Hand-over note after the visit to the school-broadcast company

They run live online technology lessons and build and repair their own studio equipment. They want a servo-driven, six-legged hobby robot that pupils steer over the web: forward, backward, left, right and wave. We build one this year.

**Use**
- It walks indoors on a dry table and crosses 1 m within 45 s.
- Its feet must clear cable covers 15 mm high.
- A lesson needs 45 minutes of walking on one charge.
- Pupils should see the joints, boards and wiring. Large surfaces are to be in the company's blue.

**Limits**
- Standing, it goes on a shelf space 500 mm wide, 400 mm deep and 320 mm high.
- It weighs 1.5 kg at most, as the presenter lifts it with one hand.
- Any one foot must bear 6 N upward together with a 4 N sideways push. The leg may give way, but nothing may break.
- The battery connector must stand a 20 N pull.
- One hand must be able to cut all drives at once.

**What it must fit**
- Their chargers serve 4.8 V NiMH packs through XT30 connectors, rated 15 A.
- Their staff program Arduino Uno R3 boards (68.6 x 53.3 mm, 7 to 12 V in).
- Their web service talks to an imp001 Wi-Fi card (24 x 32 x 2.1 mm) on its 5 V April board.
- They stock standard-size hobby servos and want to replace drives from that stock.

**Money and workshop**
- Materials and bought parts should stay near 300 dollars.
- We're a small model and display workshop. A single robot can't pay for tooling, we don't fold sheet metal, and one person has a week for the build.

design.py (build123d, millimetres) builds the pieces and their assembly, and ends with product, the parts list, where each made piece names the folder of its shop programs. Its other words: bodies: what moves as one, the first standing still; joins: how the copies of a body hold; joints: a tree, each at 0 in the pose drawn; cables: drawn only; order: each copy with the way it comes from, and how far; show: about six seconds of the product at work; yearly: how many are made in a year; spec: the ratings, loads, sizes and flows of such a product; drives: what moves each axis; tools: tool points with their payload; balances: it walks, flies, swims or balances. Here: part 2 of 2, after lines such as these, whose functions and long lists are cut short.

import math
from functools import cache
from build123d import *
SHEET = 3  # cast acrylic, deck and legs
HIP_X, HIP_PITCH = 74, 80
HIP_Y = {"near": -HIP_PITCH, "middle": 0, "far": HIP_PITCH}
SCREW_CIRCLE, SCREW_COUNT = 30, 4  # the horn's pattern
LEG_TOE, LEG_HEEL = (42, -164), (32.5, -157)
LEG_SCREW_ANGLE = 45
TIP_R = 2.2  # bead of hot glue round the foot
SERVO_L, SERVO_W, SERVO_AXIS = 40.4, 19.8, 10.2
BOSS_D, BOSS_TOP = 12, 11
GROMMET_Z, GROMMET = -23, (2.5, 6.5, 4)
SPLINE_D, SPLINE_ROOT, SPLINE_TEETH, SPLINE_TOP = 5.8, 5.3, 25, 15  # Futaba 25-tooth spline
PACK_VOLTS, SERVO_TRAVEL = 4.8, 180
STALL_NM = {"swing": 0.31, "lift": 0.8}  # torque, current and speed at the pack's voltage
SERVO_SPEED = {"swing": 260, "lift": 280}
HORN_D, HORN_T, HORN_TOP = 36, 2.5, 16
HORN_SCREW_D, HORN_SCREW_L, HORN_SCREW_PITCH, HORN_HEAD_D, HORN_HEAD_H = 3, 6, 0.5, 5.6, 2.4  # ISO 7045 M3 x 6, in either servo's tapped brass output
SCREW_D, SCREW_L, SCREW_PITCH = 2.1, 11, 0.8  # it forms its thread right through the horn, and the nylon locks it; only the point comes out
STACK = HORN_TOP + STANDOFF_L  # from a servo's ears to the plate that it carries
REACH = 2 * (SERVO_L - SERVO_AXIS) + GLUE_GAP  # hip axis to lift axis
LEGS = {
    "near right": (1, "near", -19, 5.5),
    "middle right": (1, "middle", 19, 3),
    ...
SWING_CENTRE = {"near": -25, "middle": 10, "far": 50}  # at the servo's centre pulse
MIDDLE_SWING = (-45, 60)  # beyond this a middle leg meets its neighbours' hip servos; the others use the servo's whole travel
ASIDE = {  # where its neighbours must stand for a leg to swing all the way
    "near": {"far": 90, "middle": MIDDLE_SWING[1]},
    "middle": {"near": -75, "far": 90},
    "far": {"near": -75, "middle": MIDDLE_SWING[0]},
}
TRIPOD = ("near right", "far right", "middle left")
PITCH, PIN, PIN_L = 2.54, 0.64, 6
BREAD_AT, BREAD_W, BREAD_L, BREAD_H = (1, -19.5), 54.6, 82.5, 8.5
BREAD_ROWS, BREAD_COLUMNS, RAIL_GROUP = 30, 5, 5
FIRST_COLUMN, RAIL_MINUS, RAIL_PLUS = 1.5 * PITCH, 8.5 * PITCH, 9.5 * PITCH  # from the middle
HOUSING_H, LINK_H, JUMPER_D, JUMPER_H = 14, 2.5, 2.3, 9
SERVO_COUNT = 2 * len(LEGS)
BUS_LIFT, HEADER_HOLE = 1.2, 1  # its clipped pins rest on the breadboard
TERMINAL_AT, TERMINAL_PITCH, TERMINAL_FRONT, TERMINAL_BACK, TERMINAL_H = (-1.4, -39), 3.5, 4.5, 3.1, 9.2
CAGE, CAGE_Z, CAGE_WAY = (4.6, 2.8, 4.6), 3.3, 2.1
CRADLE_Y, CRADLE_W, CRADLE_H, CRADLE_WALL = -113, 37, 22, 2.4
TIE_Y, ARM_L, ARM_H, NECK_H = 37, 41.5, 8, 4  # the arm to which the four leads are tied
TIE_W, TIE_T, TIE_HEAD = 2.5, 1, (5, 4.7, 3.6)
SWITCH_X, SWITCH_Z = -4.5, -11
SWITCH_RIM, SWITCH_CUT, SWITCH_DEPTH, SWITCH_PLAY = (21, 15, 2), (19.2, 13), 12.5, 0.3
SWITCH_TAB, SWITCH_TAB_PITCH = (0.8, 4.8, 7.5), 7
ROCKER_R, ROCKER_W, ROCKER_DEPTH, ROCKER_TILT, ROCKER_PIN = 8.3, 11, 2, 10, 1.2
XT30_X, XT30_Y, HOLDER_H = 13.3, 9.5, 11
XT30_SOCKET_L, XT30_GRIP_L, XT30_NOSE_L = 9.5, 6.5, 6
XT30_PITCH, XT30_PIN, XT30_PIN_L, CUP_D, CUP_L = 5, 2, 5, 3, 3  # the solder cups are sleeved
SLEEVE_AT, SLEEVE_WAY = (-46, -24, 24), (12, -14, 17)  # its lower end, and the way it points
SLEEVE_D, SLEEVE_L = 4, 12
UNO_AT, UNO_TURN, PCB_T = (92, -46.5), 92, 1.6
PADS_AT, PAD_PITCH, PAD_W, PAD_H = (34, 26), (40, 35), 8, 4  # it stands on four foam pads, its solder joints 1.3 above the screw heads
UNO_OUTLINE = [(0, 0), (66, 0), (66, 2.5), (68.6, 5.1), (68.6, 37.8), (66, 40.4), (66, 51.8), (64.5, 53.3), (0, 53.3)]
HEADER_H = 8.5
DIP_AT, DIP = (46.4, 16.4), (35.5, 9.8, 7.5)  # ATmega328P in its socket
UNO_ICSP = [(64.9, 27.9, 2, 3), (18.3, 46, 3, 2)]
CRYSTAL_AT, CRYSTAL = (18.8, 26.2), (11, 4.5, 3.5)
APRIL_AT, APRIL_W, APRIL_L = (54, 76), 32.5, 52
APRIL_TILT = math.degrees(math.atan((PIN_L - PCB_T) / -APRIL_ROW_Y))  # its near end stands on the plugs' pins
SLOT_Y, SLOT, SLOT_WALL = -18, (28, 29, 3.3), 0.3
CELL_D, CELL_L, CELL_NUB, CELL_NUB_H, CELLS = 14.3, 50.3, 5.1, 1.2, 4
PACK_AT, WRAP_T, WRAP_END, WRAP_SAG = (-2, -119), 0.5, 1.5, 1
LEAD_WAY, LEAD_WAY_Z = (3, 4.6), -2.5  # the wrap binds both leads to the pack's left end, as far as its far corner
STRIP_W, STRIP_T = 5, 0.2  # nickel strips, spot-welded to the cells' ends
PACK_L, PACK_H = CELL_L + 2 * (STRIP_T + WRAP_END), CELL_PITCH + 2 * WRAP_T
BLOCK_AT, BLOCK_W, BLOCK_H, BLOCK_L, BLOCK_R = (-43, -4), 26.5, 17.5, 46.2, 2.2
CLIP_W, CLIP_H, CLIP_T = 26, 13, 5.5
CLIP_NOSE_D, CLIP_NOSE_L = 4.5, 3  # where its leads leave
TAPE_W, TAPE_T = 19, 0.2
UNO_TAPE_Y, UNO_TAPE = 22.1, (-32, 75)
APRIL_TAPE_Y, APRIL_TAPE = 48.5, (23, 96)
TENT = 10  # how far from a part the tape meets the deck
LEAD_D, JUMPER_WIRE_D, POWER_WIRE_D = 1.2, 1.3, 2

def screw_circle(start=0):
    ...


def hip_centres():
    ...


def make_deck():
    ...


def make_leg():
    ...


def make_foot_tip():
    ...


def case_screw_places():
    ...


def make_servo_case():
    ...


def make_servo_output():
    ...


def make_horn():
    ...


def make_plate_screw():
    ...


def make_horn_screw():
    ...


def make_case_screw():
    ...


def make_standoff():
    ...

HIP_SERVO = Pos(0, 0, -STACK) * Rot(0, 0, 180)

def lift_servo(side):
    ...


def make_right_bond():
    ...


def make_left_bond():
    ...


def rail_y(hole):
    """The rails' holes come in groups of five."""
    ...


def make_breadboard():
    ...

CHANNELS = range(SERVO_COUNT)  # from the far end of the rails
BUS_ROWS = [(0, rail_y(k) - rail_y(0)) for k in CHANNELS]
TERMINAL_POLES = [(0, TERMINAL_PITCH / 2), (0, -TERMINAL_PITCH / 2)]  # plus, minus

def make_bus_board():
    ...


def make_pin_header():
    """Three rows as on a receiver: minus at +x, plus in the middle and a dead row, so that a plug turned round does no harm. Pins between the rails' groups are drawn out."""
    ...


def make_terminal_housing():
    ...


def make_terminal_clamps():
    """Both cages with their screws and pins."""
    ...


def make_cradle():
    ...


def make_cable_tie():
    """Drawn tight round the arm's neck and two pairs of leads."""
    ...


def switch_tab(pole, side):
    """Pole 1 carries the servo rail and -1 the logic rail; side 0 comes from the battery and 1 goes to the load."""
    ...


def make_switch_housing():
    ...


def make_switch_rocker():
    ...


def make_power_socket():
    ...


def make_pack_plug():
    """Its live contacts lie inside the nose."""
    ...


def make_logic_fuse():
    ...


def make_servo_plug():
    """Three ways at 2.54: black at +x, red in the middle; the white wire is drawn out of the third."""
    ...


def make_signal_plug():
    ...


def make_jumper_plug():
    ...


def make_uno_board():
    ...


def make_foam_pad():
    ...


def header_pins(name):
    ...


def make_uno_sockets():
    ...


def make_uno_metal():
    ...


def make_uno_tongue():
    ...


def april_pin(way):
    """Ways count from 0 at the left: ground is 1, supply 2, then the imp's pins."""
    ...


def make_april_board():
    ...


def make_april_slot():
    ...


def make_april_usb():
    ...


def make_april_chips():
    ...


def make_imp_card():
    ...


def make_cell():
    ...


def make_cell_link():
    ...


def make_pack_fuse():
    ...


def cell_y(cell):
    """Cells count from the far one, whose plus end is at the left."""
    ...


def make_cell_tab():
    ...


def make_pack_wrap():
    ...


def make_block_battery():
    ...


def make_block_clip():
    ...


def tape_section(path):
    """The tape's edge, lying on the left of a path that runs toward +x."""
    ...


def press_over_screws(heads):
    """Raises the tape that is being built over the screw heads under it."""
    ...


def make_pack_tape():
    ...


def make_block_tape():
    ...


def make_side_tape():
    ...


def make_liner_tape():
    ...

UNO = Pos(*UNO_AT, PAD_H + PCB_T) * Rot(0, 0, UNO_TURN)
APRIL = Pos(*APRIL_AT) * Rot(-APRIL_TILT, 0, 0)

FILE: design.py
def make_uno_tape():
    top, end = PAD_H + PCB_T, UNO_OUTLINE[3][0]
    chip = [(DIP_AT[0] + way * DIP[0] / 2, top + DIP[2]) for way in (-1, 1)]
    section = tape_section([(UNO_TAPE[0], 0), (-TENT, 0), (0, top + CRYSTAL[2] / 2), *chip, (end + 0.5, top + 1), (end + TENT / 3, 0), (UNO_TAPE[1], 0)])
    flat = Plane(Pos(*UNO_AT) * Rot(0, 0, UNO_TURN))
    with BuildPart() as tape:
        with BuildSketch(Plane(origin=flat.from_local_coords((0, UNO_TAPE_Y, 0)), x_dir=flat.x_dir, z_dir=-flat.y_dir)):
            add(section)
        extrude(amount=TAPE_W / 2, both=True)
        with Locations(flat.location * Pos(UNO_ICSP[0][0] - 1.5 * PITCH, UNO_TAPE_Y - 3, 0)):  # the end is folded in beside the April board
            Box(TAPE_W, TAPE_W, TAPE_W, align=Align.MIN, mode=Mode.SUBTRACT)
        press_over_screws([(HIP_X, HIP_Y["near"] + SCREW_CIRCLE / 2)])
    return tape.part


def make_april_tape():
    slope = math.radians(APRIL_TILT)
    left, right = APRIL_AT[0] - APRIL_W / 2, APRIL_AT[0] + APRIL_W / 2
    sections = {}
    for y in (APRIL_TAPE_Y - TAPE_W / 2, APRIL_TAPE_Y + TAPE_W / 2):
        board, slot = [(APRIL_AT[1] - y) * math.tan(slope) + high / math.cos(slope) for high in (PCB_T, PCB_T + SLOT[2])]
        over = [(left - 0.5, board), *[(APRIL_AT[0] + way * SLOT[0] / 2, slot) for way in (-1, 1)], (right + 0.5, board)]
        sections[y] = tape_section([(APRIL_TAPE[0], 0), (left - TENT / 2, 0), *over, (right + TENT / 2, 0), (APRIL_TAPE[1], 0)])
    with BuildPart() as tape:
        for y, section in sections.items():
            with BuildSketch(Plane.XZ.offset(-y)):
                add(section)
        loft(ruled=True)
    return tape.part


# Places of the legs' parts, from the deck
def hip(leg):
    side, row, swing, *_ = LEGS[leg]
    return Pos(side * HIP_X, HIP_Y[row], -SHEET) * Rot(0, 0, swing if side > 0 else 180 - swing)


def hip_horn(leg):
    side, row, *_ = LEGS[leg]
    return Pos(side * HIP_X, HIP_Y[row], -SHEET - STACK)


def lift_horn(leg):
    side, _, _, lift = LEGS[leg]
    return hip(leg) * lift_servo(side) * Rot(0, 0, side * lift + LEG_SCREW_ANGLE)


def plate(leg):
    face = lift_horn(leg) * Rot(0, 0, -LEG_SCREW_ANGLE) * Pos(0, 0, STACK)
    return face if LEGS[leg][0] > 0 else face * Pos(0, 0, SHEET) * Rot(180, 0, 0)


def stance():
    """The deck's place over the floor when one tripod of feet stands on it."""
    a, b, c = [(plate(leg) * Pos(*LEG_TOE, SHEET / 2)).position for leg in TRIPOD]
    up = (b - a).cross(c - a).normalized()
    floor = Plane(origin=up * (a.dot(up) - TIP_R), x_dir=Vector(0, 1, 0).cross(up), z_dir=up)
    return floor.location.inverse()


DECK = stance()
HIP_SERVOS, LIFT_SERVOS = [hip(leg) * HIP_SERVO for leg in LEGS], [hip(leg) * lift_servo(LEGS[leg][0]) for leg in LEGS]
HORNS = [place for leg in LEGS for place in (hip_horn(leg), lift_horn(leg))]  # hip, lift, hip, ...
HORN_HOLES = [horn * hole for horn in HORNS for hole in screw_circle().local_locations]
BREAD = Pos(*BREAD_AT)
PACK = Pos(*PACK_AT, PACK_H / 2)
BLOCK = Pos(*BLOCK_AT, BLOCK_H / 2) * Rot(90, 0, 0)
CELL_PLACES = [PACK * Pos(0, cell_y(k)) * Rot(0, 90 if k % 2 else -90, 0) * Pos(0, 0, -CELL_L / 2) for k in range(CELLS)]
CELL_LINKS = [PACK * Pos((CELL_L + STRIP_T) / 2, cell_y(k + 0.5)) for k in range(0, CELLS, 2)]
FUSE = PACK * Pos(-(CELL_L + STRIP_T) / 2, 0)
CELL_TABS = [PACK * Pos(-(CELL_L + STRIP_T) / 2, cell_y(k)) for k in (0, CELLS - 1)]


def rail(x, hole):
    return BREAD * Pos(-x, rail_y(hole), BREAD_H)


def strip(column, channel):
    """A channel's row lies beside its servo plug."""
    return BREAD * Pos(-FIRST_COLUMN - column * PITCH, rail_y(channel) + PITCH / 2, BREAD_H)


def uno_pin(header, way):
    return UNO * Pos(*header_pins(header)[way], HEADER_H)


PADS = [UNO * Pos(*PADS_AT, -PCB_T) * corner for corner in GridLocations(*PAD_PITCH, 2, 2).local_locations]
BUS = rail(RAIL_PLUS, 0) * Pos(0, 0, BUS_LIFT)
PIN_HEADER, TERMINAL = BUS * Pos(0, 0, PCB_T), BUS * Pos(*TERMINAL_AT, PCB_T)
CRADLE = Pos(0, CRADLE_Y, -SHEET)
SWITCH = CRADLE * Pos(SWITCH_X, 0, SWITCH_Z) * Rot(90, 0, 0)
ROCKER = SWITCH * Pos(0, 0, SWITCH_RIM[2] / 2) * Rot(0, -ROCKER_TILT, 0)
CONNECTOR = CRADLE * Pos(XT30_X, XT30_Y, -CRADLE_H)
TIE = CRADLE * Pos((CRADLE_WALL - CRADLE_W) / 2 + POWER_WIRE_D, TIE_Y, SWITCH_Z)
SLEEVE = Plane(origin=SLEEVE_AT, z_dir=SLEEVE_WAY).location
SERVO_PLUGS = [PIN_HEADER * Pos(*row, LINK_H) for row in BUS_ROWS]
SIGNAL_PLUGS = [strip(BREAD_COLUMNS - 1, k) for k in CHANNELS]
DIGITAL = [uno_pin("low", way) for way in range(5, -1, -1)] + [uno_pin("high", way) for way in range(9, 3, -1)]  # D2 to D13
BREAD_PLUGS = {
    **{f"row {k}": strip(k % 2, k) for k in CHANNELS},
    "april ground": rail(RAIL_MINUS, 15), "uno ground": rail(RAIL_MINUS, 16), "signal ground": rail(RAIL_MINUS, 18), "block minus": rail(RAIL_MINUS, 20),
}
UNO_PLUGS = {
    **{f"D{k + 2}": DIGITAL[k] for k in CHANNELS},
    "5V": uno_pin("power", 4), "GND": uno_pin("power", 6), "Vin": uno_pin("power", 7),
    "A0": uno_pin("analog", 0), "A1": uno_pin("analog", 1), "digital GND": uno_pin("high", 3),
}
APRIL_PLUGS = {name: APRIL * april_pin(way) for name, way in {"imp GND": 1, "imp Vin": 2, "imp 5": 6, "imp 7": 7}.items()}
PLUGS = BREAD_PLUGS | UNO_PLUGS | APRIL_PLUGS
BREAD_PINS = [*[rail(x, k) for x in (RAIL_MINUS, RAIL_PLUS) for k in CHANNELS], *SIGNAL_PLUGS, *BREAD_PLUGS.values()]

if __name__ == "__main__":
    leg, foot_tip, case, output, horn = make_leg(), make_foot_tip(), make_servo_case(), make_servo_output(), make_horn()
    case_screw, horn_screw, plate_screw, standoff = make_case_screw(), make_horn_screw(), make_plate_screw(), make_standoff()
    right_bond, left_bond = make_right_bond(), make_left_bond()
    cell, cell_link, cell_tab = make_cell(), make_cell_link(), make_cell_tab()
    foam_pad = make_foam_pad()
    servo_plug, signal_plug, jumper_plug = make_servo_plug(), make_signal_plug(), make_jumper_plug()
    assembly = Compound(children=[
        DECK * Pos(0, 0, -SHEET) * make_deck(),  # Deck-1
        *[DECK * plate(name) * leg for name in LEGS],  # Leg
        *[DECK * plate(name) * foot_tip for name in LEGS],  # Foot tip
        *[DECK * place * case for place in HIP_SERVOS],  # Servo case
        *[DECK * place * corner * case_screw for place in HIP_SERVOS for corner in case_screw_places()],  # Servo case screw
        *[DECK * hip_horn(name) * output for name in LEGS],  # Servo output
        *[DECK * place * case for place in LIFT_SERVOS],  # Lift servo case
        *[DECK * place * corner * case_screw for place in LIFT_SERVOS for corner in case_screw_places()],  # Lift servo case screw
        *[DECK * lift_horn(name) * output for name in LEGS],  # Lift servo output
        *[DECK * place * horn for place in HORNS],  # Horn
        *[DECK * hip_horn(name) * Pos(0, 0, HORN_TOP) * horn_screw for name in LEGS],  # Horn screw
        *[DECK * lift_horn(name) * Pos(0, 0, HORN_TOP) * horn_screw for name in LEGS],  # Lift horn screw
        *[DECK * place * Pos(0, 0, STACK) * standoff for place in HORN_HOLES],  # Stand-off
        *[DECK * place * Pos(0, 0, STACK + SHEET) * plate_screw for place in HORN_HOLES],  # Plate screw
        *[DECK * hip(name) * right_bond for name in LEGS if LEGS[name][0] > 0],  # Right glue bond
        *[DECK * hip(name) * left_bond for name in LEGS if LEGS[name][0] < 0],  # Left glue bond
        DECK * BREAD * make_breadboard(),  # Breadboard-1
        *[DECK * place * foam_pad for place in PADS],  # Foam pad
        DECK * UNO * make_uno_board(),  # Uno board-1
        DECK * UNO * make_uno_sockets(),  # Uno sockets and chips-1
        DECK * UNO * make_uno_metal(),  # Uno metal parts-1
        DECK * UNO * make_uno_tongue(),  # Uno USB tongue-1
        DECK * APRIL * make_april_board(),  # April board-1
        DECK * APRIL * make_april_slot(),  # April card slot-1
        DECK * APRIL * make_april_usb(),  # April USB socket-1
        DECK * APRIL * make_april_chips(),  # April chips-1
        DECK * APRIL * make_imp_card(),  # Imp card-1
        *[DECK * place * cell for place in CELL_PLACES],  # AA cell
        *[DECK * place * cell_link for place in CELL_LINKS],  # Cell link
        *[DECK * place * cell_tab for place in CELL_TABS],  # Cell tab
        DECK * FUSE * make_pack_fuse(),  # Pack fuse-1
        DECK * PACK * make_pack_wrap(),  # Pack wrap-1
        DECK * BLOCK * make_block_battery(),  # Block battery-1
        DECK * BLOCK * make_block_clip(),  # Battery clip-1
        DECK * make_pack_tape(),  # Pack tape-1
        DECK * make_block_tape(),  # Block tape-1
        DECK * make_side_tape(),  # Side tape-1
        DECK * make_liner_tape(),  # Liner tape-1
        DECK * make_uno_tape(),  # Uno tape-1
        DECK * make_april_tape(),  # April tape-1
        DECK * BUS * make_bus_board(),  # Bus board-1
        DECK * PIN_HEADER * make_pin_header(),  # Pin header-1
        DECK * TERMINAL * make_terminal_housing(),  # Terminal housing-1
        DECK * TERMINAL * make_terminal_clamps(),  # Terminal clamps-1
        DECK * CRADLE * make_cradle(),  # Cradle-1
        DECK * SWITCH * make_switch_housing(),  # Switch housing-1
        DECK * ROCKER * make_switch_rocker(),  # Switch rocker-1
        DECK * CONNECTOR * make_power_socket(),  # Power socket-1
        DECK * CONNECTOR * make_pack_plug(),  # Pack plug-1
        DECK * TIE * make_cable_tie(),  # Cable tie-1
        DECK * SLEEVE * make_logic_fuse(),  # Logic fuse-1
        *[DECK * place * servo_plug for place in SERVO_PLUGS],  # Servo plug
        *[DECK * place * signal_plug for place in SIGNAL_PLUGS],  # Signal plug
        *[DECK * place * jumper_plug for place in PLUGS.values()],  # Jumper plug
    ])


def spot(place, at=(0, 0, 0)):
    """A point of something on the robot, from the floor."""
    return list((DECK * place * Pos(*at)).position)


def way(place, direction=(0, 0, 1)):
    return list(Vector(spot(place, direction)) - Vector(spot(place)))


def copies(piece, first, count):
    return [f"{piece}-{first + k}" for k in range(count)]


def fours(piece, servo):
    return copies(piece, SCREW_COUNT * (servo - 1) + 1, SCREW_COUNT)


def servo_unit(kind, number):
    return [f"{kind} case-{number}", f"{kind} output-{number}", *fours(f"{kind} case screw", number)]


def put(names, place=Location(), direction=(0, 0, 1), travel=40):
    return {"put": names if isinstance(names, list) else [names], "from": way(place, direction), "travel": travel}


def screwed_on(group, servo, horn, travel):
    """The stand-offs are glued into the plate from behind and the horn is set on them; the screws go in before the glue sets, so that the stand-offs take the horn's pattern."""
    return [put(fours("Stand-off", servo), horn, (0, 0, -1), 15), put(group, horn, (0, 0, -1), travel), put(fours("Plate screw", servo), horn, travel=15)]


def lay(name, how="wound"):
    # Only the pack's wrap is wound; the other strips of tape are laid on from the roll and pressed down
    return {"put": [name], "in_place": how}


bodies, joints, drives, tools, joins = {"deck": ["Deck-1"]}, [], [], [], []
order = [{"put": ["Deck-1"]}]
for number, (name, (side, row, swing, lift)) in enumerate(LEGS.items(), 1):
    upper, lower = 2 * number - 1, 2 * number  # the hip's horn and the lift's horn
    hip_case, hip_shaft, *hip_screws = hip_unit = servo_unit("Servo", number)
    lift_case, lift_shaft, *lift_screws = lift_unit = servo_unit("Lift servo", number)
    bond = f"{'Right' if side > 0 else 'Left'} glue bond-{list(HIP_Y).index(row) + 1}"
    bodies[f"{name} hip"] = [hip_case, lift_case, bond, *hip_screws, *lift_screws]
    bodies[f"{name} leg"] = [f"Leg-{number}", f"Foot tip-{number}", lift_shaft, f"Horn-{lower}", f"Lift horn screw-{number}", *fours("Stand-off", lower), *fours("Plate screw", lower)]
    half, hand = SERVO_TRAVEL / 2, name.split()[1]
    limits = MIDDLE_SWING if row == "middle" else (SWING_CENTRE[row] - half, SWING_CENTRE[row] + half)
    aside = {f"{other} {hand} swing": angle - LEGS[f"{other} {hand}"][2] for other, angle in ASIDE[row].items()}
    joints += [
        {"name": f"{name} swing", "type": "hinge", "on": "deck", "moves": f"{name} hip", "at": spot(hip_horn(name), (0, 0, BOSS_TOP)), "axis": way(hip_horn(name), (0, 0, side)), "range": [limit - swing for limit in limits], "after": aside},
        {"name": f"{name} lift", "type": "hinge", "on": f"{name} hip", "moves": f"{name} leg", "at": spot(lift_horn(name), (0, 0, BOSS_TOP)), "axis": way(lift_horn(name), (0, 0, side)), "range": [-half - lift, half - lift]},
    ]
    drives += [{"joint": f"{name} {axis}", "by": by, "rated": STALL_NM[axis] / 2, "peak": STALL_NM[axis], "speed": SERVO_SPEED[axis], "brake": False} for axis, by in (("swing", [hip_case, hip_shaft]), ("lift", [lift_case, lift_shaft]))]
    tools += [{"on": f"Foot tip-{number}", "at": spot(plate(name), (*LEG_TOE, SHEET / 2)), "payload_kg": 0}]
    joins += [[bond, hip_case, "glue"], [bond, lift_case, "glue"], [f"Foot tip-{number}", f"Leg-{number}", "glue"]]
    joins += [[standoff, sheet, "glue"] for servo, sheet in ((upper, "Deck-1"), (lower, f"Leg-{number}")) for standoff in fours("Stand-off", servo)]  # epoxy
    joins += [[f"Horn-{upper}", hip_shaft, "press"], [f"Horn-{lower}", lift_shaft, "press"]]  # a snug push fit on the spline, kept by the horn screw
    order += [
        {"group": f"{name} servos", "steps": [
            {"put": hip_unit},
            put(lift_unit, hip(name), (1, 0, 0), 30),
            lay(bond, "poured"),
            put(f"Horn-{upper}", hip_horn(name), travel=10), put(f"Horn screw-{number}", hip_horn(name), travel=15),
            put(f"Horn-{lower}", lift_horn(name), travel=10), put(f"Lift horn screw-{number}", lift_horn(name), travel=15),
        ]},
        {"group": name, "steps": [
            {"put": [f"Leg-{number}"]},
            lay(f"Foot tip-{number}", "poured"),
            *screwed_on(f"@{name} servos", lower, lift_horn(name), 15),
        ]},
        *screwed_on(f"@{name}", upper, hip_horn(name), 60),
    ]

SWITCH_PARTS, TERMINAL_PARTS = ["Switch housing-1", "Switch rocker-1"], ["Terminal housing-1", "Terminal clamps-1"]
bodies["rocker"] = ["Switch rocker-1"]
joints += [{"name": "power switch", "type": "hinge", "on": "deck", "moves": "rocker", "at": spot(ROCKER), "axis": way(ROCKER, (0, 1, 0)), "range": [0, 2 * ROCKER_TILT], "holds_by": SWITCH_PARTS}]

JUMPER_PLUG = {name: f"Jumper plug-{k}" for k, name in enumerate(PLUGS, 1)}

UNO_PARTS = ["Uno board-1", "Uno sockets and chips-1", "Uno metal parts-1", "Uno USB tongue-1"]
APRIL_PARTS = ["April board-1", "April card slot-1", "April chips-1", "April USB socket-1"]
BRIDGES = ["Cell link-1", "Pack fuse-1", "Cell link-2"]  # from each cell to the next
order += [
    {"group": "power inlet", "steps": [{"put": ["Cradle-1"]}, put(SWITCH_PARTS, SWITCH, travel=25), put("Power socket-1", direction=(0, 0, -1), travel=20)]},
    put("@power inlet", direction=(0, 0, -1)),
    put("Breadboard-1"),
    lay("Liner tape-1"), put(copies("Foam pad", 1, len(PADS)), travel=10), put(UNO_PARTS), lay("Uno tape-1"),
    {"group": "Wi-Fi module", "steps": [{"put": APRIL_PARTS}, put("Imp card-1", APRIL, (0, 1, 0)), *[put(JUMPER_PLUG[name], APRIL, travel=15) for name in APRIL_PLUGS]]},
    put("@Wi-Fi module"), lay("April tape-1"),
    {"group": "cell pack", "steps": [
        {"put": ["AA cell-1"]},
        *[move for k, bridge in enumerate(BRIDGES, 1) for move in (put(bridge, direction=(-(-1) ** k, 0, 0), travel=10), put(f"AA cell-{k + 1}", travel=20))],
        put(copies("Cell tab", 1, 2), direction=(-1, 0, 0), travel=10),
        lay("Pack wrap-1"),
    ]},
    put("@cell pack"), lay("Pack tape-1"),
    put(["Block battery-1", "Battery clip-1"]), lay("Block tape-1"), lay("Side tape-1"),
    {"group": "servo bus", "steps": [{"put": ["Bus board-1"]}, put("Pin header-1", travel=15), put(TERMINAL_PARTS, travel=15)]},
    put("@servo bus", travel=30),
    *[put(f"{piece}-{k + 1}", travel=30) for piece in ("Servo plug", "Signal plug") for k in CHANNELS],
    *[put(JUMPER_PLUG[name], travel=30) for name in BREAD_PLUGS | UNO_PLUGS],
    put("Logic fuse-1", travel=20), lay("Cable tie-1", "tied"), put("Pack plug-1", direction=(0, 0, -1), travel=20),
]
joins += [
    *[[f"{name} tape-1", "Deck-1", "glue"] for name in ("Pack", "Block", "Side", "Liner", "Uno", "April")],
    ["Breadboard-1", "Deck-1", "glue"],  # its back is self-adhesive
    *[[pad, face, "glue"] for pad, under in zip(copies("Foam pad", 1, len(PADS)), ["Liner tape-1", "Deck-1"] * 2) for face in (under, "Uno board-1")],
    ["Pin header-1", "Bus board-1", "solder"], ["Terminal clamps-1", "Bus board-1", "solder"],
    ["Cradle-1", "Deck-1", "glue"], ["Power socket-1", "Cradle-1", "glue"],  # epoxy
    ["Switch housing-1", "Cradle-1", "snap"], ["Cable tie-1", "Cradle-1", "tie"],
    ["Pack tape-1", "Pack wrap-1", "glue"], ["Block tape-1", "Block battery-1", "glue"], ["Side tape-1", "Block battery-1", "glue"],
    ["Uno tape-1", "Uno sockets and chips-1", "glue"], ["April tape-1", "April card slot-1", "glue"],
    *[[parts[0], part, "solder"] for parts in (UNO_PARTS[:3], APRIL_PARTS) for part in parts[1:]],
    ["Uno USB tongue-1", "Uno metal parts-1", "press"],
    *[[bridge, cell, "weld"] for k, bridge in enumerate(BRIDGES, 1) for cell in copies("AA cell", k, 2)],
    ["Cell tab-1", "AA cell-1", "weld"], ["Cell tab-2", f"AA cell-{CELLS}", "weld"],
    *[["Pack wrap-1", metal, "glue"] for metal in BRIDGES + copies("Cell tab", 1, 2)],
    # The card and the plugs are gripped by spring contacts and pull out by hand
    ["Imp card-1", "April card slot-1", "press"], ["Pin header-1", "Breadboard-1", "press"], ["Pack plug-1", "Power socket-1", "press"],
    *[pair for k in range(1, SERVO_COUNT + 1) for pair in ([f"Servo plug-{k}", "Pin header-1", "press"], [f"Signal plug-{k}", "Breadboard-1", "press"])],
    *[[JUMPER_PLUG[name], "Breadboard-1", "press"] for name in BREAD_PLUGS],
    *[[JUMPER_PLUG[name], "Uno sockets and chips-1", "press"] for name in UNO_PLUGS],
    *[[JUMPER_PLUG[name], "April board-1", "solder"] for name in APRIL_PLUGS],
]

# Electrics
# 4.8 V servo rail: four NiMH cells with a resettable fuse between them (4.5 A hold, 8.9 A trip). Walking takes about 2 A, so a charge lasts about an hour.
#   Plugs, wires and bus bear the 14.4 A that all twelve servos ask when stalled; the pack gives about 10 A of that, until its fuse trips.
#   Both of the pack's 18 AWG leads (16 A) end in one keyed XT30 plug (15 A), which fits the robot's socket or a charger.
#   From the socket, plus passes one pole of the switch (10 A); plus and minus are then tied to the cradle and end in the bus board's terminal (17.5 A).
#   The board's copper feeds the header, and each pin (3 A) one servo (stalled: hip 0.8 A, lift 1.6 A): no motor current passes a breadboard clip.
#   Each servo holds its own motor, bridge driver and potentiometer, and takes its supply from the header by the black and red wires of its lead.
#   The white wire goes to a row of its own, and a jumper from that row to one of the Uno's D2 to D13.
# 9 V logic rail: the block battery, 0.2 A. Its plus lead runs in black sleeving to a 0.5 A fuse, and on in red through the switch's other pole to the Uno's Vin, where it stays.
#   Its black lead goes to the breadboard's minus rail, the common ground, in which the header's minus pins stand.
# 5 V: the Uno's regulator, 0.15 A; yellow jumper to the April board's Vin, where 3.3 V is made for the imp card.
# Imp to Uno: pin 5 sends serial data to A0 (blue) and pin 7 a link-alive level to A1 (green). Both are inputs of the Uno, so no 5 V reaches the imp.
# Stop: the rocker under the deck's near end cuts all drives and the logic together; one hand works it, with the thumb on the pack. There is no brake or sensor.
BLACK, RED, WHITE, BLUE, GREEN, YELLOW, ORANGE = (f"{colour} plastic" for colour in ("#161616", "#d42a26", "#efece6", "#22367f", "#1d7d70", "#dcc93e", "#e8912f"))
UP, DOWN = (0, 0, 1), (0, 0, -1)

# Each servo's lead is 300 long and lies free. The ways below take 220 to 290 of that; with its loop or bight drawn taut, none takes over 285 at either end of its leg's swing.
# A lift servo's lead loops back: points from the hip axis, x outward, y toward the far end. The loops lie below the deck, so that no swing takes them into its edge
LOOPS = {
    "near right": [(81, 14, -22), (73, 20, -9), (60, 30, -3), (45, 33, -3), (30, 26, -8)],
    "middle right": [(82, 14, -23), (82, 21, -11), (75, 29, -3), (58, 33, -3), (37, 29, -6)],
    "far right": [(83, 14, -26), (89, 16, -15), (83, 19, -5), (62, 24, -4), (38, 22, -7)],
    "near left": [(81, 14, -23), (77, 17, -11), (67, 23, -4), (53, 26, -4), (35, 23, -10)],
    "middle left": [(82, 15, -32), (79, 22, -37), (66, 25, -40), (50, 24, -38), (32, 20, -30)],
    "far left": [(82, 16, -32), (80, 26, -37), (66, 32, -41), (50, 31, -38), (32, 24, -30)],
}
BY_HIP = [(12, 16, -17), (-13, 14, -24)]  # it then follows the hip servo to its inner end, where the swing takes up least of it
# In the order of their plugs, from the far end, the leads then rise through an opening and cross the breadboard
# Under the deck each hip servo's lead hangs in a bight, which gives it slack for the whole swing as its loop does a lift servo's
LEAD_WAYS = [
    ("far left", "lift", [(-34, 72, -33), (-18, 68, -23), (-8, 66, -8), (-5, 60, 7), (-6, 44, 21), (-11, 27, 31)]),
    ("far right", "lift", [(32, 71, -28), (16, 67, -18), (6, 64, -5), (0, 56, 9), (-6, 41, 22), (-13, 25, 32)]),
    ("far right", "swing", [(46, 54, -50), (26, 48, -56), (14, 62, -52), (14, 80, -32), (12, 84, -12), (13, 78, 5), (28, 71, 17), (35, 66, 29), (29, 59, 38), (14, 44, 38), (2, 24, 40)]),
    ("middle left", "lift", [(-38, 12, -38), (-22, 19, -37), (-10, 28, -24), (-4, 33, -8), (-2, 32, 6), (-2, 26, 20), (-7, 16, 32)]),
    ("middle right", "lift", [(38, 12, -35), (24, 19, -32), (15, 27, -20), (12, 32, -6), (10, 31, 7), (6, 24, 20), (-5, 13, 32)]),
    ("middle right", "swing", [(42, -10, -52), (24, -10, -60), (10, 8, -58), (6, 30, -40), (5, 39, -16), (5, 38, 4), (4, 28, 23), (-2, 11, 36)]),
    ("middle left", "swing", [(-42, -10, -52), (-24, -10, -60), (-10, 6, -60), (-6, 30, -46), (-9, 40, -20), (-9, 37, 4), (-7, 26, 24), (-5, 9, 38)]),
    ("near right", "swing", [(44, -62, -50), (32, -44, -54), (18, -46, -50), (14, -64, -34), (13, -74, -18), (12, -75, -6), (7, -67, 11), (0, -46, 23), (-1, -20, 32)]),
    ("near left", "swing", [(-44, -68, -50), (-32, -46, -54), (-18, -44, -50), (-8, -62, -38), (3, -72, -22), (7, -74, -4), (10, -69, 15), (7, -48, 30), (-2, -23, 36)]),
    ("near right", "lift", [(40, -66, -28), (25, -66, -17), (17, -66, -1), (14, -60, 13), (4, -42, 24), (-10, -23, 33)]),
    ("near left", "lift", [(-36, -64, -29), (-18, -62, -23), (-7, -65, -10), (-4, -66, 3), (-2, -60, 15), (-4, -44, 26), (-11, -27, 34)]),
    ("far left", "swing", [(-52, 58, -50), (-36, 58, -50), (-24, 70, -36), (-19, 79, -16), (-19, 78, 2), (-31, 67, 14), (-49, 50, 23), (-68, 28, 22), (-71, 8, 22), (-60, -3, 23), (-45, -8, 26), (-33, -13, 34)]),
]
JUMPER_COLOURS = [ORANGE, BLACK, ORANGE, RED, ORANGE, YELLOW, GREEN, BLUE, WHITE, YELLOW, GREEN, BLUE]
JUMPER_RISE = [49, 46, 43, 45, 41, 47, 49, 45, 43, 48, 44, 48]
PLUG_ARCH = 7  # how high a wire rises over its plug before it turns


def on_deck(points):
    return [["deck", spot(Location(), point)] for point in points]


def end(place, at, direction, body="deck"):
    return [body, spot(place, at), way(place, direction)]


def plugged(name, direction):
    return end(PLUGS[name], (0, 0, JUMPER_H - 1), direction)


def wire(diameter, finish, start, points, stop):
    return {"d": diameter, "finish": finish, "through": [start, *on_deck(points), stop]}


def jumper(finish, start, points, stop):
    return wire(JUMPER_WIRE_D, finish, plugged(start, UP), points, plugged(stop, DOWN))


def servo_lead(channel):
    """A flat lead of three wires, from the servo's grommet to its plugs."""
    name, axis, points = LEAD_WAYS[channel]
    side, body = LEGS[name][0], f"{name} hip"
    servo = hip(name) * (HIP_SERVO if axis == "swing" else lift_servo(side))
    grommet = (SERVO_AXIS - GROMMET[0] + 0.5, 0, GROMMET_Z)
    free = [(servo, (SERVO_AXIS + GROMMET[0] + 0.5, 0, GROMMET_Z))] + [(hip(name), (x, side * y, z)) for x, y, z in LOOPS[name] + BY_HIP if axis == "lift"]
    middle = [[body, spot(servo, grommet), way(servo, (1, 0, 0))], *[[body, spot(*point)] for point in free], *on_deck(points)]
    path = [Vector(point[1]) for point in middle]
    across = [Vector(way(servo, (0, -side, 0)))]
    for before, after in zip(path, [*path[2:], path[-1]]):
        along = (after - before).normalized()
        across.append((across[-1] - along * across[-1].dot(along)).normalized())
    across[1] = across[0]
    ends = [(BLACK, SERVO_PLUGS[channel] * Pos(PITCH, 0)), (RED, SERVO_PLUGS[channel]), (WHITE, SIGNAL_PLUGS[channel])]
    lean = math.copysign(PLUG_ARCH / 3, points[-1][0] - SERVO_PLUGS[channel].position.X)
    return [{"d": LEAD_D, "finish": finish, "through": [
        *[[point[0], list(at + shift * (k - 1) * LEAD_D), *point[2:]] for point, at, shift in zip(middle, path, across)],
        ["deck", spot(plug, (lean, 0, HOUSING_H + PLUG_ARCH + (finish == RED) * 2))], end(plug, (0, 0, HOUSING_H - 1), DOWN),
    ]} for k, (finish, plug) in enumerate(ends)]


def signal_jumper(channel):
    a, b = PLUGS[f"row {channel}"].position, PLUGS[f"D{channel + 2}"].position
    arch = [(share, JUMPER_RISE[channel] * high) for share, high in ((0.05, 0.75), (0.25, 0.97), (0.55, 1), (0.9, 0.8))]
    return jumper(JUMPER_COLOURS[channel], f"row {channel}", [(a.X + (b.X - a.X) * share, a.Y + (b.Y - a.Y) * share, z) for share, z in arch], f"D{channel + 2}")


def pack_lead(finish, cell, pole, points):
    """From a cell's tab along the pack's end, and down through the near opening to the plug. Pole 1 is plus."""
    tab, beside, high = -CELL_L / 2 - STRIP_T, -(CELL_L + LEAD_WAY[0]) / 2 - STRIP_T, LEAD_WAY_Z + pole * POWER_WIRE_D / 2
    bound = [tuple((PACK * Pos(beside, y, high)).position) for y in (*[cell_y(k) + STRIP_W for k in range(cell, -1, -1)], cell_y(0) + 2 * STRIP_W)]
    cup = end(CONNECTOR, (0, pole * XT30_PITCH / 2, -XT30_GRIP_L - 1), UP)
    return wire(POWER_WIRE_D, finish, end(PACK, (tab - POWER_WIRE_D / 2, cell_y(cell) - 1, high), (0, 1, 0)), bound + points, cup)


def socket_end(pole):
    return end(CONNECTOR, (0, pole * XT30_PITCH / 2, XT30_SOCKET_L + 1), UP)


def switch_end(pole, side, direction):
    return end(SWITCH * switch_tab(pole, side), (0, 0, -SWITCH_TAB[2]), direction)


def tied(across, up):
    """One of the four places in the tie, as a lead from the switch passes it."""
    return [tuple((TIE * Pos((CRADLE_WALL + across * POWER_WIRE_D) / 2, y, up * POWER_WIRE_D / 2)).position) for y in (-TIE_W / 2, TIE_W / 2)]


def terminal_end(pole):
    return end(TERMINAL, (*TERMINAL_POLES[pole < 0], CAGE_Z), (-1, 0, 0))


def clip_end(high):
    return end(BLOCK, (CLIP_W / 2 + CLIP_NOSE_L, high, BLOCK_L + CLIP_T / 2), (1, 0, 0))


cables = [
    *[strand for channel in CHANNELS for strand in servo_lead(channel)],
    *[signal_jumper(channel) for channel in CHANNELS],
    pack_lead(RED, 0, 1, [(-27, -79, 8), (-23, -71, 4), (-22, -68, -6), (-23, -69, -19), (-19, -73, -32), (-9, -81, -42), (3, -90, -47), (11, -98, -43)]),
    pack_lead(BLACK, CELLS - 1, -1, [(-27, -80, 5), (-24, -73, 2), (-24, -70, -7), (-24, -72, -20), (-19, -77, -33), (-9, -86, -42), (3, -95, -47), (11, -103, -43)]),
    wire(POWER_WIRE_D, RED, socket_end(1), [(13, -97, -7.5), (12, -88, -7), (9, -80, -9), (1, -78, -10.5), (-4, -85, -10.5)], switch_end(1, 0, UP)),
    wire(POWER_WIRE_D, RED, switch_end(1, 1, DOWN), [(-13, -85, -11.5), *tied(-1, 1), (-15, -69, -9), (-14, -67, 1), (-10, -62, 12), (-4, -50, 16), (0, -36, 16), (-3, -26, 15), (-11, -21.5, 14.6)], terminal_end(1)),
    wire(POWER_WIRE_D, BLACK, socket_end(-1), [(12, -103, -8), (9, -97, -6.5), (3, -91, -6.5), (-5, -86, -7), (-11, -82, -10.5), *tied(1, 1), (-12.5, -69, -9), (-12, -68, 2), (-10, -68, 16), (-4, -60, 25), (5, -54, 31), (6, -45, 38), (2, -36, 42), (-3, -29, 34), (-6, -26, 23), (-12, -24.7, 15.5)], terminal_end(-1)),
    wire(JUMPER_WIRE_D, BLACK, clip_end(3), [(-22, -51, 14), (-23, -47, 18), (-30, -44, 19.5), (-42, -39, 18.6), (-54, -32, 18.4), (-60, -24, 18), (-57, -17, 18.5), (-50, -19, 19.5)], end(SLEEVE, (0, 0, 1), UP)),
    wire(POWER_WIRE_D, RED, switch_end(-1, 0, DOWN), [(-6.5, -87, -17), (-11.5, -82, -15.7), *tied(1, -1), (-12, -67.5, -11), (-10, -65, 0), (-6, -66, 15), (-1, -64, 29), (11, -56, 35), (15, -50, 46), (9, -49, 56), (-4, -48, 58), (-17, -46, 52), (-28, -42, 44)], end(SLEEVE, (0, 0, SLEEVE_L - 1), DOWN)),
    wire(JUMPER_WIRE_D, RED, switch_end(-1, 1, DOWN), [(-13, -85, -16.5), *tied(-1, -1), (-15.5, -67.5, -11), (-17, -65, 0), (-16, -61, 10), (-8, -54, 18), (8, -49, 26), (27, -48, 27), (45, -48, 23), (69, -42, 24), (84, -26, 27), (88, -8, 31)], plugged("Vin", DOWN)),
    wire(JUMPER_WIRE_D, BLACK, clip_end(1.5), [(-21, -54, 12), (-13, -56, 19), (-11, -52, 29), (-17, -47, 30)], plugged("block minus", DOWN)),
    jumper(BLACK, "april ground", [(-21, -28, 29), (-18, -19, 44), (-8, -8, 60), (15, 5, 73), (33, 18, 64), (41, 24, 44)], "imp GND"),
    jumper(BLACK, "uno ground", [(-15, -30, 27), (5, -25, 30), (26, -20, 36), (51, -15, 40), (74, -9, 36), (86, -5, 30)], "GND"),
    jumper(ORANGE, "signal ground", [(-22, -43, 25), (-25, -53, 22), (-22, -60, 16), (-8, -61, 15), (15, -58, 19), (29, -52, 12), (33, -43, 13), (35, -37, 21), (37, -33, 30), (39, -26, 33), (40, -21, 28)], "digital GND"),
    jumper(YELLOW, "imp Vin", [(44, 22, 30), (37, 9, 37), (43, 0, 37), (61, -3, 38), (79, -6, 39)], "5V"),
    jumper(BLUE, "imp 5", [(50, 24, 30), (37, 21, 40), (32, 18, 53), (36, 15, 67), (48, 12, 73), (71, 9, 68), (85, 7, 57), (90, 5, 43)], "A0"),
    jumper(GREEN, "imp 7", [(60, 22, 34), (66, 15, 46), (77, 10, 44), (85, 8, 35)], "A1"),
]


# Gait: alternating tripods, with the toes 39 outboard of their lift axes when the tripods change
# In a stride the deck turns about a point near the lone foot, to the left and the right by turns, so the standing feet keep their triangle. Unequal strides steer.
# The thin deck sags, so the tripods change in a long hand-over: the new feet stop 4 over their spots, and the deck sways 98 onward over all six, which sets them
#   straight down and then draws the old feet 4 straight up. Wherever the sag makes a foot touch, it already stands on its spot and needn't be dragged.
# From the drawn stance, which is wider, the first two hand-overs have 2.4. A step makes 50 in 1.5 s.
STAND_LIFT, STEP_LIFT = -1, 20
STRIDE_PIVOT, STRIDE_TURN, STEPS = 180, 16, 4
HAND_OVER = (20, 45, 0)  # moves of the deck are x, y and turn: half the sway, toward the new lone foot
START_OFF = (-20, -30, 0)  # over all six feet, which frees the first three
LEVEL, LEVEL_LIFT, FIRST_APPROACH = (5, -8, 5), 1.4, (8, 42, 0)  # where the deck stands level on the drawn tripod, and its way there
STRIDE_BEATS = [(0.1, 0.05, 0.6), (0.35, 0.3, 1), (0.65, 0.65, 1), (0.9, 0.9, 0.6), (1, 1, 0)]  # shares of the deck's way, of the free feet's way and of their height
START_BEATS, HAND_OVER_BEATS = (0.25, 0.75, 1), 8
WAVING_LEG, WAVE_AT, WAVE = "near right", 1, [(-30, 70, 0.35), (-70, 70, 0.3), (-30, 70, 0.3), (-10, 25, 0.35)]  # after that beat of the last stride: swing, lift, seconds
STRIDE_BEAT, HAND_OVER_BEAT = 0.15, 0.09  # seconds; the fastest swing makes 240 degrees a second
TOE_ASIDE = SERVO_W / 2 + STACK + SHEET / 2  # from the hip's middle plane
TOE_L, TOE_ANGLE = math.hypot(*LEG_TOE), math.degrees(math.atan2(LEG_TOE[0], -LEG_TOE[1]))
HIP_AXES = {leg: Vector(*centre) for leg, centre in zip(LEGS, hip_centres())}


def leg_angles(leg, foot):
    """Swing and lift that put a foot there, seen from above the deck."""
    arm = foot - HIP_AXES[leg]
    out = math.sqrt(arm.length**2 - TOE_ASIDE**2)
    swing = math.atan2(arm.Y, LEGS[leg][0] * arm.X) + math.atan2(TOE_ASIDE, out)
    return math.degrees(swing), math.degrees(math.asin((out - REACH) / TOE_L)) - TOE_ANGLE


def stroke(leg, share=1):
    """The deck's move on that leg's tripod."""
    turn = 1 if leg in TRIPOD else -1
    return Pos(-turn * STRIDE_PIVOT, 0) * Rot(0, 0, turn * STRIDE_TURN * share) * Pos(turn * STRIDE_PIVOT, 0)


def shift(move, share):
    return Pos(move[0] * share, move[1] * share) * Rot(0, 0, move[2] * share)


def under(deck, foot):
    """Where a planted foot lies once the deck has moved."""
    return (deck.inverse() * Pos(foot)).position


def footing(leg, lift):
    """Where a foot lands with that lift, so that it ends the stride at the standing lift."""
    hip = HIP_AXES[leg]
    travel = (stroke(leg) * Pos(hip)).position - hip
    before, after = (math.hypot(REACH + TOE_L * math.sin(math.radians(TOE_ANGLE + angle)), TOE_ASIDE) for angle in (lift, STAND_LIFT))
    along = (before**2 - after**2 + travel.length**2) / (2 * travel.length)
    return hip + travel.normalized() * along + travel.normalized().cross(Vector(0, 0, LEGS[leg][0])) * math.sqrt(before**2 - along**2)


def pose(angles, seconds, steady=True):
    move = {f"{leg} {axis}": round(angle - drawn, 2) for leg in angles for axis, angle, drawn in zip(("swing", "lift"), angles[leg], LEGS[leg][2:])}
    return {"move": move, "seconds": seconds, "steady": steady}


def gait():
    """Walks off from the drawn stance, waves during the last stride and ends on six feet."""
    feet = {leg: Vector(*list((plate(leg) * Pos(*LEG_TOE, SHEET / 2)).position)[:2]) for leg in LEGS}
    planted = lambda deck: {leg: leg_angles(leg, under(deck, feet[leg])) for leg in LEGS}
    moves = [pose(planted(shift(START_OFF, share)), HAND_OVER_BEAT) for share in START_BEATS]
    angles, departure = planted(shift(START_OFF, 1)), START_OFF
    for step in range(STEPS):
        first, last, side = step == 0, step == STEPS - 1, (-1) ** step
        standing = [leg for leg in LEGS if (leg in TRIPOD) == (side > 0)]
        landing = {leg: footing(leg, LEVEL_LIFT if first else STAND_LIFT) for leg in LEGS if leg not in standing}
        approach, sway = [(side * x, y, turn) for x, y, turn in (FIRST_APPROACH if first else HAND_OVER, HAND_OVER)]
        stride = lambda share: shift(LEVEL, share) if first else stroke(standing[0], share)
        start = angles
        for beat, (share, carried, height) in enumerate(STRIDE_BEATS):
            deck = shift(departure, 1 - share) * stride(share) * shift(approach, -share)
            angles = {leg: leg_angles(leg, under(deck, feet[leg])) for leg in standing}
            for leg, foot in landing.items():
                swing, lift = (a + (b - a) * carried for a, b in zip(start[leg], leg_angles(leg, under(shift(approach, -1), foot))))
                angles[leg] = swing, lift + STEP_LIFT * height
            moves.append(pose(angles, STRIDE_BEAT))
            if last and beat == WAVE_AT:
                moves += [pose({WAVING_LEG: (swing, lift)}, seconds, False) for swing, lift, seconds in WAVE]
        feet = {leg: under(stride(1), feet[leg]) for leg in standing} | landing
        for beat in range(1, (HAND_OVER_BEATS // 2 if last else HAND_OVER_BEATS) + 1):
            share = -math.cos(math.pi * beat / HAND_OVER_BEATS)
            angles = planted(shift(approach if share < 0 else sway, share))
            moves.append(pose(angles, HAND_OVER_BEAT))
        departure = sway
    return moves


show = gait()

LONE_FOOT = spot(plate("middle left"), (*LEG_TOE, SHEET / 2))
SERVO = "hobby servo standard 40 g, plastic gears, brass output, 0.31 N m at 4.8 V, 0.4 N m at 6 V, 180 deg"
LIFT_SERVO = "hobby servo standard 55 g, metal gears, 0.8 N m at 4.8 V, 1 N m at 6 V, 180 deg (MG996R class)"
CONTROLLER = "Arduino Uno R3 controller board, 7 to 12 V in, 5 V logic"
BREAKOUT = "Electric Imp April breakout board, 5 V in, 3.3 V logic"
NINE_VOLT = "9 V alkaline block 6LR61 with snap-on lead, 0.55 Ah"
POWER_SWITCH = "miniature rocker switch 21 x 15, cut-out 19.2 x 13, 2-pole, 10 A (Arcolectric 8550)"
SCREW_TERMINAL = "terminal block, 2 poles, pcb 3.5 mm, 1.5 mm2, 17.5 A (Phoenix PT 1.5/2-3.5-H)"
ACRYLIC = {"material": "acrylic", "finish": "#12288c plastic"}
HOT_GLUE = {"bought": "hot-melt glue stick, EVA, 11 mm", "material": "TPE"}
TAPE = {"bought": "PVC insulating tape 19 x 0.2, black", "material": "PVC", "finish": "#1b1b1d plastic", "flexible": True}


def thread(male, diameter, pitch, start, end):
    return {"male": male, "d": diameter, "pitch": pitch, "from": list(start), "to": list(end)}


BRASS_OUTPUT = {"material": "brass", "finish": "brass", "grams": 1.2,
                "threads": [thread(False, HORN_SCREW_D, HORN_SCREW_PITCH, (0, 0, SPLINE_TOP), (0, 0, SPLINE_TOP - HORN_SCREW_L))]}
HORN_SCREW = {"bought": f"ISO7045 M{HORN_SCREW_D}x{HORN_SCREW_L}", "finish": "blackened steel"}

product = {
    "name": "Twitchy, a twelve-servo acrylic hexapod",
    "yearly": 1,
    "pieces": {
        "Deck": {"folder": "deck", **ACRYLIC},
        "Leg": {"folder": "leg", **ACRYLIC},
        "Stand-off": {"folder": "standoff", "material": "aluminium 6061-T6", "finish": "aluminium"},
        "Cradle": {"folder": "cradle", "material": "PETG", "finish": "black plastic"},
        "Bus board": {"folder": "bus_board", "material": "FR4", "finish": "black plastic"},
        "Foot tip": {**HOT_GLUE, "finish": "clear", "grams": 0.25},
        "Right glue bond": {**HOT_GLUE, "finish": "#394358 plastic", "grams": 1.5},
        "Left glue bond": {**HOT_GLUE, "finish": "#394358 plastic", "grams": 1.5},
        "Servo case": {"bought": SERVO, "material": "ABS", "finish": "#242426 plastic", "grams": 36.8},
        "Servo output": {"bought": SERVO, **BRASS_OUTPUT},
        "Servo case screw": {"bought": SERVO, "material": "steel", "finish": "nickel", "grams": 0.5},
        "Lift servo case": {"bought": LIFT_SERVO, "material": "ABS", "finish": "#242426 plastic", "grams": 51.8},
        "Lift servo output": {"bought": LIFT_SERVO, **BRASS_OUTPUT},
        "Lift servo case screw": {"bought": LIFT_SERVO, "material": "steel", "finish": "nickel", "grams": 0.5},
        "Horn": {"bought": "round servo horn 36 mm, 25-tooth spline", "material": "PA6", "finish": "#18181a plastic", "grams": 3,
                 "threads": [thread(False, SCREW_D, SCREW_PITCH, hole.position + (0, 0, HORN_TOP), hole.position + (0, 0, HORN_TOP - HORN_T)) for hole in screw_circle().local_locations]},
        "Horn screw": HORN_SCREW,
        "Lift horn screw": HORN_SCREW,
        "Plate screw": {"bought": "servo mounting screw 2.1 x 11, washer head, cross recess, self-tapping", "material": "steel", "finish": "nickel", "grams": 0.4,
                        "threads": [thread(True, SCREW_D, SCREW_PITCH, (0, 0, 0), (0, 0, -SCREW_L))]},
        "Breadboard": {"bought": "solderless breadboard, 400 points, self-adhesive back", "material": "ABS", "finish": "#ebe6d6 plastic", "grams": 38},
        "Foam pad": {"bought": "double-sided foam mounting pad 8 x 8 x 4", "material": "foam", "finish": "black rubber", "grams": 0.05},
        "Uno board": {"bought": CONTROLLER, "material": "FR4", "finish": "#0f5f8f paint", "grams": 11},
        "Uno sockets and chips": {"bought": CONTROLLER, "material": "PBT-GF30", "finish": "black plastic", "grams": 9},
        "Uno metal parts": {"bought": CONTROLLER, "material": "steel", "finish": "nickel", "grams": 5},
        "Uno USB tongue": {"bought": CONTROLLER, "material": "PBT-GF30", "finish": "white plastic", "grams": 0.2},
        "April board": {"bought": BREAKOUT, "material": "FR4", "finish": "#1d7a35 paint", "grams": 5},
        "April card slot": {"bought": BREAKOUT, "material": "steel", "finish": "nickel", "grams": 2},
        "April USB socket": {"bought": BREAKOUT, "material": "brass", "finish": "gold", "grams": 0.5},
        "April chips": {"bought": BREAKOUT, "material": "PBT-GF30", "finish": "black plastic", "grams": 0.4},
        "Imp card": {"bought": "Electric Imp imp001 Wi-Fi card, 3.3 V", "material": "PC", "finish": "white plastic", "grams": 2},
        "AA cell": {"bought": "rechargeable NiMH cell AA (HR6), 1.2 V, 2 Ah", "material": "steel case with cells", "finish": "nickel", "grams": 27},
        "Cell link": {"bought": "nickel solder tab for cells, 5 x 19 x 0.2", "material": "nickel", "finish": "nickel", "grams": 0.15},
        "Cell tab": {"bought": "nickel solder tab for cells, 5 x 10 x 0.2", "material": "nickel", "finish": "nickel", "grams": 0.1},
        "Pack fuse": {"bought": "resettable strap fuse (PTC) for cell packs, 4.5 A hold, 8.9 A trip, 20 V (LR4-450)", "material": "nickel", "finish": "nickel", "grams": 0.6},
        "Block battery": {"bought": NINE_VOLT, "material": "steel case with cells", "finish": "black paint", "grams": 46},
        "Battery clip": {"bought": NINE_VOLT, "material": "PVC", "finish": "#d8921e plastic", "grams": 2.4},
        "Pack wrap": {**TAPE, "grams": 6},
        **{f"{name} tape": {**TAPE, "grams": 0.6} for name in ("Pack", "Block", "Side", "Liner", "Uno", "April")},
        "Pin header": {"bought": "pin header 3x14, 2.54 mm pitch, long tails, 3 A a pin", "material": "brass", "finish": "black plastic", "grams": 2.6},
        "Terminal housing": {"bought": SCREW_TERMINAL, "material": "PA6", "finish": "black plastic", "grams": 0.3},
        "Terminal clamps": {"bought": SCREW_TERMINAL, "material": "brass", "finish": "tin", "grams": 0.7},
        "Switch housing": {"bought": POWER_SWITCH, "material": "PA6", "finish": "black plastic", "grams": 4},
        "Switch rocker": {"bought": POWER_SWITCH, "material": "PA6", "finish": "red plastic", "grams": 1},
        "Power socket": {"bought": "battery connector socket XT30U-M, 2 poles, keyed, 15 A", "material": "PA6", "finish": "yellow plastic", "grams": 0.8},
        "Pack plug": {"bought": "battery connector plug XT30U-F, 2 poles, keyed, 15 A", "material": "PA6", "finish": "yellow plastic", "grams": 1},
        "Cable tie": {"bought": "nylon cable tie, 2.5 wide, 80 N, cut off at its head", "material": "PA6", "finish": "black plastic", "grams": 0.15},
        "Logic fuse": {"bought": "wire-ended fuse 0.5 A, 125 V (Littelfuse 251), in heat-shrink sleeve", "material": "PVC", "finish": "black plastic", "grams": 0.3},
        "Servo plug": {"bought": "servo plug, keyed, 3 ways at 2.54 mm, 3 A", "material": "PBT-GF30", "finish": "black plastic", "grams": 0.4},
        "Signal plug": {"bought": "crimp plug with pin, 1 way at 2.54 mm, 3 A", "material": "PBT-GF30", "finish": "black plastic", "grams": 0.15},
        "Jumper plug": {"bought": "jumper wire plug with pin, 2.54 mm, 3 A", "material": "PVC", "finish": "black plastic", "grams": 0.15},
    },
    "bodies": bodies,
    "joins": joins,
    "joints": joints,
    "drives": drives,
    "tools": tools,
    "balances": True,
    "cables": cables,
    "order": order,
    "show": show,
    "spec": {
        "grams": 1100,
        "volts": PACK_VOLTS,
        "loads": [
            {"on": "Leg-5", "newtons": 6, "way": [0, 0, 1], "at": LONE_FOOT},  # half the weight
            {"on": "Power socket-1", "newtons": 20, "way": way(CONNECTOR, DOWN), "at": spot(CONNECTOR)},  # pulling the pack's plug
            {"on": "Leg-5", "newtons": 4, "way": way(plate("middle left")), "at": LONE_FOOT},  # sideways, with the hip servo stalled
        ],
    },
}
